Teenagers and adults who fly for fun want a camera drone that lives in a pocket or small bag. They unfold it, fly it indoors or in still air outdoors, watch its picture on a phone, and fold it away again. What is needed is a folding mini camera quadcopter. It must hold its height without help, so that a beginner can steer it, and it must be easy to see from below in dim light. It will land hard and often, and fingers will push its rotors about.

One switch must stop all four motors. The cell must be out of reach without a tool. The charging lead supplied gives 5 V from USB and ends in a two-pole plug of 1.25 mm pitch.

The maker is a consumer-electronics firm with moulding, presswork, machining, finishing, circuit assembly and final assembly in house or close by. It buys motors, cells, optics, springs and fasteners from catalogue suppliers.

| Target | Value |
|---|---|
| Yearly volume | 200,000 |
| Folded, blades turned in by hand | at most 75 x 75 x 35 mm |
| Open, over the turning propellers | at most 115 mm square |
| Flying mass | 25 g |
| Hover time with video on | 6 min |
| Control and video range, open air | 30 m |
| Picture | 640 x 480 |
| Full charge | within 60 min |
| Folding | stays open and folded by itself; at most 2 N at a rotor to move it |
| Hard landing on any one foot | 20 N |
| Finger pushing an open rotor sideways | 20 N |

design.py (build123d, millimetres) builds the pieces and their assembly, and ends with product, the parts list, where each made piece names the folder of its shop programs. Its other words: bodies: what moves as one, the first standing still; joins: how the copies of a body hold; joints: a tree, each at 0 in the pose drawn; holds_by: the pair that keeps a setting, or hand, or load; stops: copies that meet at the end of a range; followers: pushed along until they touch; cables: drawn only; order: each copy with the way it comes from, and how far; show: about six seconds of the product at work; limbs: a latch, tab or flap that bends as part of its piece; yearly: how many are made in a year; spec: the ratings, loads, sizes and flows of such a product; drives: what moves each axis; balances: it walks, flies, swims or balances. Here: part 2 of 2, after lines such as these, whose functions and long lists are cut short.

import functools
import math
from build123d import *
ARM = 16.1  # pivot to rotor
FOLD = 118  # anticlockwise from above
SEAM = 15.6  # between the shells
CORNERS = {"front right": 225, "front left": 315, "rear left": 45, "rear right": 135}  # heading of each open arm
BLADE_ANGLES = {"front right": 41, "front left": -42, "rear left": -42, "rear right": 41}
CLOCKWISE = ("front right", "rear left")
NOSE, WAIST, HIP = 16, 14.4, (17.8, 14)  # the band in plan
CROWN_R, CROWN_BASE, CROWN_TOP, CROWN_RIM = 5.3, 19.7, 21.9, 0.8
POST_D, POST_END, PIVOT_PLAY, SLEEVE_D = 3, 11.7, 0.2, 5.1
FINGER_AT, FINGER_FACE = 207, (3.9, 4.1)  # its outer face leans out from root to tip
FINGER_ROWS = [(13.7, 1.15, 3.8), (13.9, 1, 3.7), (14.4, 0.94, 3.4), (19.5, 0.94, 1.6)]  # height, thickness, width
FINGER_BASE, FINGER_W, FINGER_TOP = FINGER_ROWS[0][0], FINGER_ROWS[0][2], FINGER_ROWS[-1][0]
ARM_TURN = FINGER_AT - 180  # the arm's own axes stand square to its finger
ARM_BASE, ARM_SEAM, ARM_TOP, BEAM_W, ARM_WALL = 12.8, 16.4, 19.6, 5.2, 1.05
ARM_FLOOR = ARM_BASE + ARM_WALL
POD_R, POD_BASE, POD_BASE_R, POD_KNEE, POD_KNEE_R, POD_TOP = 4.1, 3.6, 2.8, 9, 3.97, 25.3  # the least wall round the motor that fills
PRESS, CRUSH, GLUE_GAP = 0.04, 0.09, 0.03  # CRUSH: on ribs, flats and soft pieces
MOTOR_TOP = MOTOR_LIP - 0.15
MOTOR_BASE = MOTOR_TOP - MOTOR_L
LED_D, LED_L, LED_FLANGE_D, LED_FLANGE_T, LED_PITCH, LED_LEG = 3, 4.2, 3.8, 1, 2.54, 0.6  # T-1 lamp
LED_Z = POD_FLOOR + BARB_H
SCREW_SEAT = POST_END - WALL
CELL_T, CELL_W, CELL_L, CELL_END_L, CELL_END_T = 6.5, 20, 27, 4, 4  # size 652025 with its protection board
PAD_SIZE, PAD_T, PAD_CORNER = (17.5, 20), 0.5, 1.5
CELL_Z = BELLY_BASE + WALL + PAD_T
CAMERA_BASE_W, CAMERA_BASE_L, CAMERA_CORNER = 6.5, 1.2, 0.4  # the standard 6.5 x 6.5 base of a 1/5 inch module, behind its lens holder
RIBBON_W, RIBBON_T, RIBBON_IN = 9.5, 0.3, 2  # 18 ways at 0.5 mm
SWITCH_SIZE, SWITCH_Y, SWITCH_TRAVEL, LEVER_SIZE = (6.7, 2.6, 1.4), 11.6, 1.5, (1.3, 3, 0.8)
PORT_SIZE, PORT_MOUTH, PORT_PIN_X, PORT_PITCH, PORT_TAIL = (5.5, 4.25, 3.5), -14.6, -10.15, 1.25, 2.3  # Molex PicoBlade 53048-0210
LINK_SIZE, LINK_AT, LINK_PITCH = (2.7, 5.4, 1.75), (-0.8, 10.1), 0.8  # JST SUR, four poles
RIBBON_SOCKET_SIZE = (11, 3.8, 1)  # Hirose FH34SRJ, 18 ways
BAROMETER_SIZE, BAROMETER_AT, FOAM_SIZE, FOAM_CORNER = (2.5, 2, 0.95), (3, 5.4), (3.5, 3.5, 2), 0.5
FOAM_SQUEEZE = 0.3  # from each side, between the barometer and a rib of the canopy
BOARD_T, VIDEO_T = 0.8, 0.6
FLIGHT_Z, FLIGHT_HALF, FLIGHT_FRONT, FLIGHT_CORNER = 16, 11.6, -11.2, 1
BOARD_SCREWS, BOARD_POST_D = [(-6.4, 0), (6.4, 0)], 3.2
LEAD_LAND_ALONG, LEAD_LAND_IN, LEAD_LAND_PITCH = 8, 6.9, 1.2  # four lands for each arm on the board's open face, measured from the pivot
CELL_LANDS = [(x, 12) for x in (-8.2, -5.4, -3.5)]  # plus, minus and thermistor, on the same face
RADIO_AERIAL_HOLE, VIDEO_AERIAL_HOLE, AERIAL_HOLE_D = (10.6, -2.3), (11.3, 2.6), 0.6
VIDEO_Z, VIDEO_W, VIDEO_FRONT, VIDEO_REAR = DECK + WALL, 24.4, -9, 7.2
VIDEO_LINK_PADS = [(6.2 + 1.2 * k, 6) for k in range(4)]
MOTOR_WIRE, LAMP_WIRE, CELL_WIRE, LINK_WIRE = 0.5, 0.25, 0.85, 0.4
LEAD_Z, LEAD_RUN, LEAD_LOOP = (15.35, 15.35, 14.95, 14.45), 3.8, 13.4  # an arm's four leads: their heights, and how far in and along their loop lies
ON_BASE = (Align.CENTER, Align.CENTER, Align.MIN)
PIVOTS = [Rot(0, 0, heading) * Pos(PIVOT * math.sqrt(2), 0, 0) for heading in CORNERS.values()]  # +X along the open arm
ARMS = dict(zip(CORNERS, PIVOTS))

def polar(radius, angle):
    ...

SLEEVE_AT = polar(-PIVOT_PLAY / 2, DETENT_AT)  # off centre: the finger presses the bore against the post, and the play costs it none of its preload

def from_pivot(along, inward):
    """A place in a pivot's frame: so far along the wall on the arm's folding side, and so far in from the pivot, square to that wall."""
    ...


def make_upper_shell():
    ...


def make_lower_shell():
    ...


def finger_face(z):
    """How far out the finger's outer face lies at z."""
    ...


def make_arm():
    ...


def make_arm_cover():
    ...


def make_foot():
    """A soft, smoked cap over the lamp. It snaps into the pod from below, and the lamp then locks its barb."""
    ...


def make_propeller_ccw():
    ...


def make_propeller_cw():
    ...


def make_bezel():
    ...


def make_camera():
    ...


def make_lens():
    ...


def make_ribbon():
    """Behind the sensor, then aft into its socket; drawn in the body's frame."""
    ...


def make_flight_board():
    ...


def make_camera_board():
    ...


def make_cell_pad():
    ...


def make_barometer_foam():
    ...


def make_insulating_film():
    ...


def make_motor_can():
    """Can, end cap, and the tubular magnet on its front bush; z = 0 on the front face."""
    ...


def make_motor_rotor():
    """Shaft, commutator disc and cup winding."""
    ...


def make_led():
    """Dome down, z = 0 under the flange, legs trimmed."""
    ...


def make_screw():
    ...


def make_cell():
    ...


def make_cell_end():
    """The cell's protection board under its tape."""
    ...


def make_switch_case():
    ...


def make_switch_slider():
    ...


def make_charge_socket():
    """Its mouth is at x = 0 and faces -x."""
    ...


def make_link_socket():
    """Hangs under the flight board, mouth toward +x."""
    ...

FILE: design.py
def make_link_plug():
    length, width, height = LINK_SIZE
    with BuildPart() as plug:
        with Locations((length / 2 - 1.8, 0, -height / 2)):
            Box(2.8, width - 1.4 + PRESS, height - 0.6, align=(Align.MIN, Align.CENTER, Align.CENTER))
        with Locations((length / 2 - 0.4, 0, 0.2 - height)):
            Box(2.4, 0.7, 0.3)
    return plug.part


def make_ribbon_socket():
    """Hangs under the camera board; its mouth is at y = 0."""
    width, depth, height = RIBBON_SOCKET_SIZE
    with BuildPart() as socket:
        with Locations((0, depth / 2, -height / 2)):
            Box(width, depth, height)
        with Locations((0, 0, -height / 2)):
            Box(RIBBON_W + 0.1, 2 * RIBBON_IN, RIBBON_T, mode=Mode.SUBTRACT)
    return socket.part


def make_barometer():
    with BuildPart() as sensor:
        Box(*BAROMETER_SIZE, align=ON_BASE)
    return sensor.part


# ======== Assembly
MOTORS = {corner: place * Pos(ARM, 0, MOTOR_TOP) for corner, place in ARMS.items()}
PROPS = {corner: place * Pos(ARM, 0, 0) * Rot(0, 0, BLADE_ANGLES[corner] - CORNERS[corner]) for corner, place in ARMS.items()}
ANTICLOCKWISE = tuple(corner for corner in CORNERS if corner not in CLOCKWISE)
CAMERA_PLACE = Pos(0, -NOSE, SEAM) * Rot(90, 0, 0)
FLIGHT_TOP = FLIGHT_Z + BOARD_T
PAD_PLACES = [(-CELL_END_L / 2, CELL_Z - PAD_T), (-CELL_END_L / 2 - CAMERA_BASE_L, CELL_Z + CELL_T)]  # the upper pad also lies under the camera's base
HEAD_DOWN = Rot(180, 0, 0)

if __name__ == "__main__":
    can, rotor, foot, led, screw = make_motor_can(), make_motor_rotor(), make_foot(), make_led(), make_screw()
    assembly = Compound(children=[
        Pos(0, 0, 0) * make_upper_shell(),  # Upper shell-1
        Pos(0, 0, 0) * make_lower_shell(),  # Lower shell-1
        *[place * Rot(0, 0, ARM_TURN) * make_arm() for place in PIVOTS],  # Arm
        *[place * make_arm_cover() for place in PIVOTS],  # Arm cover
        *[place * Pos(ARM, 0, 0) * foot for place in PIVOTS],  # Foot
        *[place * Pos(ARM, 0, LED_Z) * led for place in PIVOTS],  # LED
        *[MOTORS[corner] * can for corner in CLOCKWISE],  # Motor CW can
        *[MOTORS[corner] * rotor for corner in CLOCKWISE],  # Motor CW rotor
        *[MOTORS[corner] * can for corner in ANTICLOCKWISE],  # Motor CCW can
        *[MOTORS[corner] * rotor for corner in ANTICLOCKWISE],  # Motor CCW rotor
        PROPS["front right"] * make_propeller_cw(),  # Front propeller CW-1
        PROPS["front left"] * make_propeller_ccw(),  # Front propeller CCW-1
        PROPS["rear left"] * make_propeller_cw(),  # Rear propeller CW-1
        PROPS["rear right"] * make_propeller_ccw(),  # Rear propeller CCW-1
        *[place * Pos(0, 0, SCREW_SEAT) * HEAD_DOWN * screw for place in PIVOTS],  # Pivot screw
        *[Pos(x, y, FLIGHT_Z) * HEAD_DOWN * screw for x, y in BOARD_SCREWS],  # Board screw
        Pos(0, 0, FLIGHT_Z) * make_flight_board(),  # Flight board-1
        Pos(0, SWITCH_Y, FLIGHT_TOP) * make_switch_case(),  # Switch case-1
        Pos(-SWITCH_TRAVEL / 2, SWITCH_Y, FLIGHT_TOP) * make_switch_slider(),  # Switch slider-1
        Pos(PORT_MOUTH, 0, FLIGHT_TOP) * make_charge_socket(),  # Charge socket-1
        Pos(*LINK_AT, FLIGHT_Z) * make_link_socket(),  # Link socket-1
        Pos(*LINK_AT, FLIGHT_Z) * make_link_plug(),  # Link plug-1
        Pos(*BAROMETER_AT, FLIGHT_TOP) * make_barometer(),  # Barometer-1
        Pos(*BAROMETER_AT, FLIGHT_TOP + BAROMETER_SIZE[2] - FOAM_SQUEEZE) * make_barometer_foam(),  # Barometer foam-1
        Pos(0, 0, VIDEO_Z) * make_camera_board(),  # Camera board-1
        Pos(0, VIDEO_FRONT, VIDEO_Z) * make_ribbon_socket(),  # Ribbon socket-1
        Pos(0, (VIDEO_FRONT + VIDEO_REAR) / 2, VIDEO_Z + VIDEO_T) * make_insulating_film(),  # Insulating film-1
        CAMERA_PLACE * make_camera(),  # Camera-1
        CAMERA_PLACE * make_lens(),  # Camera lens-1
        Pos(0, 0, 0) * make_ribbon(),  # Camera ribbon-1
        CAMERA_PLACE * make_bezel(),  # Bezel-1
        *[Pos(0, y, z) * make_cell_pad() for y, z in PAD_PLACES],  # Cell pad
        Pos(0, 0, CELL_Z) * make_cell(),  # Cell-1
        Pos(0, 0, CELL_Z) * make_cell_end(),  # Cell protection-1
    ])


# ======== Leads
def laid(d, corners):
    """Points and directions of a lead that runs from corner to corner, with bends of three diameters."""
    points = [Vector(corner) for corner in corners]
    ways = [(b - a).normalized() for a, b in zip(points, points[1:])]
    run = [(points[0], ways[0])]
    for point, into, onward in zip(points[1:], ways, ways[1:]):
        setback = 3 * d * math.tan(math.radians(into.get_angle(onward)) / 2)
        run += [(point - into * setback, into), (point + onward * setback, onward)]
    return run + [(points[-1], ways[-1])]


def arm_lead(corner, k, colour):
    """From the lamp (k = 0, 1) or the motor (2, 3) up the rib, along the beam, round the sleeve and out between finger and nose; then along
    the wall and back, in a loop that rolls as the arm folds, to its land. Folding draws up to 6 mm out of the loop, and leaves 1.5 mm or more."""
    place, way, z = ARMS[corner], (-1, 1)[k % 2], LEAD_Z[k]
    if k < 2:
        d, beside, duct = LAMP_WIRE, way * (LAMP_WIRE / 2 + 0.02), ARM - 3.25
        start = [(ARM, way * LED_PITCH / 2, LED_Z + LED_FLANGE_T + LED_LEG), (ARM - 0.7, way * 1.15, 7.9), (ARM - 1.8, way * 0.25, 8.3), (duct, beside, 8.5), (duct, beside, z)]
    else:
        d, beside, duct, y = MOTOR_WIRE, 0, ARM - 3.85, way * (MOTOR_WIRE / 2 + 0.02)
        start = [(ARM - 0.2, way * 0.5, MOTOR_BASE + 0.2), (ARM - 0.2, y, 7.65), (duct, y, 7.65), (duct, y, z)]
    wrap, centre = SLEEVE_D / 2 + 0.27 - beside, Vector(*SLEEVE_AT, z)
    in_arm = [*start, (wrap + 0.42, beside + 0.15, z), *[centre + Vector(polar(wrap + 0.05, angle)) for angle in range(-38, -160, -23)], (-2.85 + 0.8 * beside, 0.2 + beside, z)]
    run, loop, land, lying = LEAD_RUN - beside, LEAD_LOOP + beside, LEAD_LAND_IN + k * LEAD_LAND_PITCH, FLIGHT_Z - d / 2
    in_body = [(*from_pivot(along, inward), height) for along, inward, height in
               ((5.2, run, z), (loop, run, z + 0.45), (loop, land, z + 0.45), (LEAD_LAND_ALONG + 1.2, land, lying), (LEAD_LAND_ALONG, land, lying))]
    return {"d": d, "finish": f"{colour} plastic",
            "through": [[f"arm {corner}" if n < 2 * len(in_arm) - 1 else "frame", list((place * Pos(point)).position), list(heading.rotate(Axis.Z, CORNERS[corner]))]
                        for n, (point, heading) in enumerate(laid(d, in_arm + in_body))]}


def body_lead(d, colour, *corners):
    return {"d": d, "finish": f"{colour} plastic", "through": [["frame", list(point), list(heading)] for point, heading in laid(d, corners)]}


def cell_lead(k, colour):
    """Plus, minus or thermistor: from under the tape of the protection board, in a loop long enough to lay the belly aside, to lie flat on its land."""
    d, (x, y), tape = (CELL_WIRE, CELL_WIRE, LINK_WIRE)[k], CELL_LANDS[k], CELL_Z + 1.2 + CELL_END_T
    back, low, turn, front = ((14.2, 12.05, 7.4, 8.45), (14.25, 11.1, 6.4, 9.3), (12.9, 11.1, 5.6, 10.4))[k]
    high, lying = 12.45, FLIGHT_Z - d / 2
    return body_lead(d, colour, (x + 1, back - 1.4, tape), (x + 4, back, low), (turn, back, low), (turn, front, high), (x + 2 * d, front, high),
                     (x, y - 1.7, lying), (x, y + 1, lying))


def link_lead(k, colour):
    """From the plug, down under the arm's leads, to the camera board's pads."""
    (x, y), mouth, plug_y = VIDEO_LINK_PADS[k], LINK_AT[0] + LINK_SIZE[0] / 2 + 1, LINK_AT[1] + (k - 1.5) * LINK_PITCH
    plug_z, z = FLIGHT_Z - LINK_SIZE[2] / 2, VIDEO_Z - LINK_WIRE / 2
    return body_lead(LINK_WIRE, colour, (mouth, plug_y, plug_z), (mouth + 0.8, plug_y, plug_z), (mouth + 1.7, plug_y, z), (x, plug_y, z), (x, y, z))


def radio_aerial():
    """A quarter wave: up from the flight board and round under the canopy, inside the ring of the board's posts."""
    x, y = RADIO_AERIAL_HOLE
    return body_lead(LINK_WIRE, "grey", (x, y, FLIGHT_Z), (x, y, 18.6), (7.5, -2.8, 20.6), *[(*polar(4, angle), 22) for angle in range(-70, -341, -45)])


def video_aerial():
    """A quarter wave: up from the camera board, and round the flight board's edge above the seam."""
    (x, y), side, front, z = VIDEO_AERIAL_HOLE, FLIGHT_HALF + 0.6, FLIGHT_FRONT - 0.4, FLIGHT_Z + 0.35
    return body_lead(LINK_WIRE, "grey", (x, y, VIDEO_Z), (x, y, VIDEO_Z + VIDEO_T + 0.4), (side, y - 1.5, z), (side, front, z), (-2, front + 0.1, z))


def copy_of(piece, corner):
    """The name of the copy of an arm's piece at that corner."""
    if "{hand}" in piece:
        hand, corners = ("CW", CLOCKWISE) if corner in CLOCKWISE else ("CCW", ANTICLOCKWISE)
        number = 1 if "{end}" in piece else corners.index(corner) + 1
        return f"{piece.format(hand=hand, end=corner.split()[0].title())}-{number}"
    return f"{piece}-{list(CORNERS).index(corner) + 1}"


def each(*pieces):
    return [copy_of(piece, corner) for piece in pieces for corner in CORNERS]


def motor_entry(hand, part, finish, grams):
    leads = "red and blue" if hand == "CW" else "black and white"
    return {"bought": f"coreless motor 6 x 15, shaft 0.8, 3.7 V, 0.8 A, 50000 rpm, {hand}, {leads} leads", "material": part, "finish": finish, "grams": grams}


CAN, ROTOR, PROP = "Motor {hand} can", "Motor {hand} rotor", "{end} propeller {hand}"
UP, DOWN = [0, 0, 1], [0, 0, -1]
CAMERA = "camera module 6.5 x 6.5, run at 640 x 480, with JPEG encoder and core regulator on the chip (OV3660), 2.8 V, with lens and 18-way ribbon"
CELL = "lithium polymer pouch cell 652025, 3.7 V, 250 mAh, 25C, 2C charge, with protection board (trips at 7 A), 0.125 ohm in all, 10k NTC thermistor, three leads"
SWITCH = "slide switch SPDT, surface mount, 6.7 x 2.6, side lever 3, 0.3 A"
PARKED = {corner: (CORNERS[corner] - BLADE_ANGLES[corner] - 5 + 90) % 180 - 90 for corner in CORNERS}  # blades along the arm
SPIN = {corner: -1 if corner in CLOCKWISE else 1 for corner in CORNERS}

product = {
    "name": "Folding mini camera quadcopter",
    "yearly": 200000,
    "pieces": {
        "Upper shell": {"folder": "upper_shell", "material": "ABS", "finish": "#a4a6a9 paint"},
        "Lower shell": {"folder": "lower_shell", "material": "ABS", "finish": "black plastic"},
        "Arm": {"folder": "arm", "material": "ABS", "finish": "black plastic"},
        "Arm cover": {"folder": "arm_cover", "material": "ABS", "finish": "black plastic"},
        "Foot": {"folder": "foot", "material": "TPU", "finish": "#3b3533 translucent plastic"},
        **{f"{end} propeller {hand}": {"folder": f"propeller_{hand.lower()}", "material": "PA6", "finish": f"{colour} plastic"}
           for end, colour in (("Front", "#707174"), ("Rear", "#28282a")) for hand in ("CW", "CCW")},
        "Bezel": {"folder": "bezel", "material": "ABS", "finish": "black plastic"},
        "Flight board": {"folder": "flight_board", "material": "FR4", "finish": "green mask"},
        "Camera board": {"folder": "camera_board", "material": "FR4", "finish": "blue mask"},
        "Cell pad": {"folder": "cell_pad", "material": "foam", "finish": "black foam"},
        "Barometer foam": {"folder": "barometer_foam", "material": "foam", "finish": "black foam"},
        "Insulating film": {"folder": "insulating_film", "material": "PET", "finish": "#c8861e plastic"},
        **{f"Motor {hand} can": motor_entry(hand, "steel, nickel plated", "nickel", 1.5) for hand in ("CW", "CCW")},
        **{f"Motor {hand} rotor": motor_entry(hand, "stainless steel", "steel", 0.3) for hand in ("CW", "CCW")},
        "LED": {"bought": "LED lamp 3 mm, white, 3 V 10 mA, legs trimmed", "material": "epoxy", "finish": "clear", "grams": 0.06},
        "Pivot screw": {"bought": "TAPPING 1.4x5"},
        "Board screw": {"bought": "TAPPING 1.4x5"},
        "Switch case": {"bought": SWITCH, "material": "steel", "finish": "nickel", "grams": 0.07},
        "Switch slider": {"bought": SWITCH, "material": "PA6", "finish": "black plastic", "grams": 0.01},
        "Charge socket": {"bought": "socket Molex PicoBlade 53048-0210, two poles, 1 A", "material": "PA6", "finish": "white plastic", "grams": 0.08},
        "Link socket": {"bought": "socket JST SM04B-SURS, four poles, 0.5 A", "material": "PA6", "finish": "white plastic", "grams": 0.03},
        "Link plug": {"bought": "plug JST 04SUR-32S, four poles, 0.5 A", "material": "PA6", "finish": "white plastic", "grams": 0.02},
        "Ribbon socket": {"bought": "ribbon socket Hirose FH34SRJ-18S-0.5SH, 18 ways", "material": "PA6", "finish": "white plastic", "grams": 0.1},
        "Barometer": {"bought": "barometer chip BMP280", "material": "steel", "finish": "nickel", "grams": 0.01},
        "Camera": {"bought": CAMERA, "material": "PC", "finish": "black plastic", "grams": 0.2},
        "Camera lens": {"bought": CAMERA, "material": "glass", "finish": "#3a2450 plastic", "grams": 0.01},
        "Camera ribbon": {"bought": CAMERA, "material": "polyimide", "finish": "#c8861e plastic", "grams": 0.03},
        "Cell": {"bought": CELL, "material": "foil pouch, lithium polymer", "finish": "aluminium", "grams": 6},
        "Cell protection": {"bought": CELL, "material": "circuit board under polyimide tape", "finish": "#d9961c plastic", "grams": 0.5},
    },
    "bodies": {
        "frame": ["Lower shell-1", "Upper shell-1"],
        **{f"arm {c}": [copy_of(piece, c) for piece in ("Arm", "Arm cover", "Foot", "LED", CAN)] for c in CORNERS},
        **{f"rotor {c}": [copy_of(ROTOR, c), copy_of(PROP, c)] for c in CORNERS},
        "slider": ["Switch slider-1"],
    },

    "joins": [
        *[[copy_of(a, c), copy_of(b, c), how] for c in CORNERS
          for a, b, how in (("Arm cover", "Arm", "snap"), ("Foot", "Arm", "snap"), ("LED", "Foot", "press"), (CAN, "Arm", "press"), (PROP, ROTOR, "press"))],
        *[[f"{part}-1", "Flight board-1", "solder"] for part in ("Switch case", "Charge socket", "Link socket", "Barometer")],
        ["Ribbon socket-1", "Camera board-1", "solder"],
        ["Link plug-1", "Link socket-1", "press"],  # held by its sprung contacts and a friction lock
        ["Bezel-1", "Camera-1", "glue"],  # the two then grip the nose wall; the socket's flap, which locks the ribbon, is not drawn
        ["Barometer foam-1", "Upper shell-1", "glue"],  # not to the sensor, whose vent stays open
        ["Insulating film-1", "Camera board-1", "glue"],
        ["Cell pad-1", "Lower shell-1", "glue"],
        *[["Cell-1", f"Cell pad-{k}", "glue"] for k in (1, 2)],
    ],
    "joints": [
        *[{"name": f"fold {c}", "type": "hinge", "on": "frame", "moves": f"arm {c}", "at": list((ARMS[c] * Pos(0, 0, ARM_SEAM)).position), "axis": UP,
           "range": [0, FOLD], "holds_by": [f"detent {c}", "Upper shell-1"]} for c in CORNERS],
        *[{"name": f"spin {c}", "type": "hinge", "on": f"arm {c}", "moves": f"rotor {c}", "at": list(MOTORS[c].position), "axis": UP} for c in CORNERS],
        {"name": "power", "type": "slide", "on": "frame", "moves": "slider", "at": [0, SWITCH_Y, FLIGHT_TOP + SWITCH_SIZE[2] / 2], "axis": [1, 0, 0],
         "range": [0, SWITCH_TRAVEL], "holds_by": ["Switch slider-1", "Switch case-1"]},
    ],
    "stops": [  # the arm and its cover meet the upper shell's wall at the same two angles
        *[{"joint": f"fold {c}", "at": end, "between": [copy_of("Arm", c), "Lower shell-1"]} for c in CORNERS for end in (0, FOLD)],
        *[{"joint": "power", "at": end, "between": ["Switch slider-1", "Switch case-1"]} for end in (0, SWITCH_TRAVEL)],
    ],
    # The finger presses 1.2 N in a groove and 2.1 N on the wall. An arm leaves either groove at about 9 mN m, 0.6 N on its pod.
    "limbs": [{"name": f"detent {c}", "of": copy_of("Arm", c), "box": [[-CROWN_R, -FINGER_W / 2, ARM_FLOOR + 0.05], [-2.85, FINGER_W / 2, ARM_TOP]],
               "at": list((ARMS[c] * Pos(*polar(finger_face(FINGER_BASE) - FINGER_ROWS[0][1] / 2, FINGER_AT), FINGER_BASE)).position),
               "axis": [*polar(1, CORNERS[c] + FINGER_AT - 90), 0], "range": [0, 5.8]} for c in CORNERS],
    "followers": [{"joint": f"detent {c}", "between": [f"detent {c}", "Upper shell-1"], "toward": -1} for c in CORNERS],
    # 0.8 A through a motor of 50000 rpm at 3.7 V gives 0.5 mN m; it stalls at 1.4 mN m. With its propeller it hovers at 19000 rpm and 0.5 A.
    # At full power the cell sags, and it reaches 24700 rpm, 0.8 A and 11 g of lift; a fresh cell gives 27500 rpm and 14 g for a short climb.
    "drives": [{"joint": f"spin {c}", "by": [copy_of(CAN, c), copy_of(ROTOR, c)], "rated": 0.0005, "peak": 0.0014, "speed": 165000, "brake": False} for c in CORNERS],
    "balances": True,
    # Rails: VBUS, 5 V 0.4 A from a USB lead, through the charge socket to the charger (4.2 V, 0.37 A, with timer and a red lamp under the socket).
    #     It reads the cell's thermistor by the cell's third lead, and charges only from 0 to 45 C.
    #   VSW, behind that 20 A transistor: motors, lamps, the 3 V regulator (40 mA: controller, gyro, barometer, radio) and the camera board (0.3 A).
    #     The power switch carries only the transistor's gate current, 0.04 mA.
    #   On the camera board, 3.3 V 0.3 A go to the WiFi chip, from a 1 A regulator that drops only 0.06 V; 2.8 V 60 mA go to the camera, through its ribbon.
    #     The camera makes its own 1.5 V core supply, and its reset and power-down pins are tied on the module.
    #     Cell, leads, shunt and main transistor have 0.15 ohm in all. At full power a nearly spent cell (3.7 V) leaves the chip 3.1 V, and it needs 3.0.
    #     The controller reads VSW; at 3.15 V it eases the motors and lands.
    # Motors: each hangs between VSW and its own 5.7 A transistor with flyback diode, by two 0.5 mm leads through its arm (0.8 A).
    #   An 8 milliohm shunt in the cell's minus tells the controller of a blocked propeller, and it stops all four. It ramps them up, so that the cell gives 6 A at most.
    # Lamps: each has its resistor and two 0.25 mm leads through its arm; one transistor blinks all four.
    # Camera board: VSW, ground and serial data both ways, by four leads and the link plug. Each radio has a wire aerial of about 30 mm.
    #   The camera sends JPEG frames of about 30 kB, 6 Mbit/s at 25 a second.
    # Stop: the power switch cuts VSW, and with it all four motors.
    # Both controllers are programmed through test pads; their firmware is no part of this design.
    # A dot of glue over each group of soldered leads takes their pull; it is not drawn
    "cables": [
        *[arm_lead(c, k, colour) for c in CORNERS for k, colour in enumerate(("orange", "green", *(("red", "blue") if c in CLOCKWISE else ("white", "black"))))],
        *[cell_lead(k, colour) for k, colour in enumerate(("red", "black", "white"))],
        *[link_lead(k, colour) for k, colour in enumerate(("red", "black", "yellow", "green"))],
        radio_aerial(),
        video_aerial(),
    ],
    "order": [
        *[{"group": f"arm {c}", "steps": [
            {"put": [copy_of("Arm", c)]},
            {"put": [copy_of("Foot", c)], "from": DOWN, "travel": 6},
            {"put": [copy_of("LED", c)], "from": UP, "travel": 22},
            {"put": [copy_of(CAN, c), copy_of(ROTOR, c)], "from": UP, "travel": 14},
            {"put": [copy_of("Arm cover", c)], "from": UP, "travel": 16}]} for c in CORNERS],
        {"group": "flight", "steps": [
            {"put": ["Flight board-1"]},
            {"put": ["Switch case-1", "Switch slider-1"], "from": UP, "travel": 5},
            {"put": ["Charge socket-1", "Barometer-1"], "from": UP, "travel": 5},
            {"put": ["Link socket-1"], "from": DOWN, "travel": 5}]},
        {"group": "video", "steps": [
            {"put": ["Camera board-1"]},
            {"put": ["Ribbon socket-1"], "from": DOWN, "travel": 5},
            {"put": ["Insulating film-1"], "from": UP, "travel": 5},
            {"put": ["Camera-1", "Camera lens-1", "Camera ribbon-1"], "from": [0, -1, 0], "travel": 8},
            {"put": ["Bezel-1"], "from": [0, -1, 0], "travel": 6}]},
        {"group": "belly", "steps": [
            {"put": ["Lower shell-1"]},
            {"put": ["Cell pad-1"], "from": UP, "travel": 14},
            {"put": ["Cell-1", "Cell protection-1"], "from": UP, "travel": 14},
            {"put": ["Cell pad-2"], "from": UP, "travel": 8}]},
        {"put": ["Upper shell-1"]},  # upturned
        {"put": ["Barometer foam-1"], "from": DOWN, "travel": 12},
        *[{"put": [f"@arm {c}"], "from": DOWN, "travel": 20} for c in CORNERS],
        {"put": ["@flight"], "from": DOWN, "travel": 20},
        {"put": ["Board screw-1", "Board screw-2"], "from": DOWN, "travel": 20},  # the arms' leads are then soldered flat to the board's open face
        {"put": ["@video"], "from": DOWN, "travel": 20},  # on two pins; the lower shell's deck will shut it in
        {"put": ["Link plug-1"], "path": [[3, 0, 0], [0, 0, -18]]},  # last the cell's leads, on the same open face, with the belly beside it on their loops
        {"put": ["@belly"], "from": DOWN, "travel": 22},
        {"put": each("Pivot screw"), "from": DOWN, "travel": 18},
        {"put": each(PROP), "from": UP, "travel": 8},
    ],
    "show": [
        {"move": {f"spin {c}": PARKED[c] for c in CORNERS}, "seconds": 0.5},
        {"move": {f"fold {c}": FOLD for c in CORNERS}, "seconds": 1.3},
        {"move": {f"fold {c}": 0 for c in CORNERS}, "seconds": 1.3},
        {"move": {"power": SWITCH_TRAVEL}, "seconds": 0.3},
        {"light": True, "seconds": 0.4},
        {"move": {f"spin {c}": SPIN[c] * 2160 for c in CORNERS}, "seconds": 3, "steady": True},
    ],
    "spec": {"grams": 25, "size": [None, None, 30], "volts": 3.7, "watts": 8.5, "run_hours": 0.1,
             # A hard landing on one foot, and a finger that pushes an arm against its stop
             "loads": [{"on": "Foot-1", "newtons": 20, "way": UP},
                       {"on": "Arm-1", "newtons": 20, "way": [-1, 1, 0], "at": list((ARMS["front right"] * Pos(ARM, -POD_R, ARM_BASE)).position)}]},
}
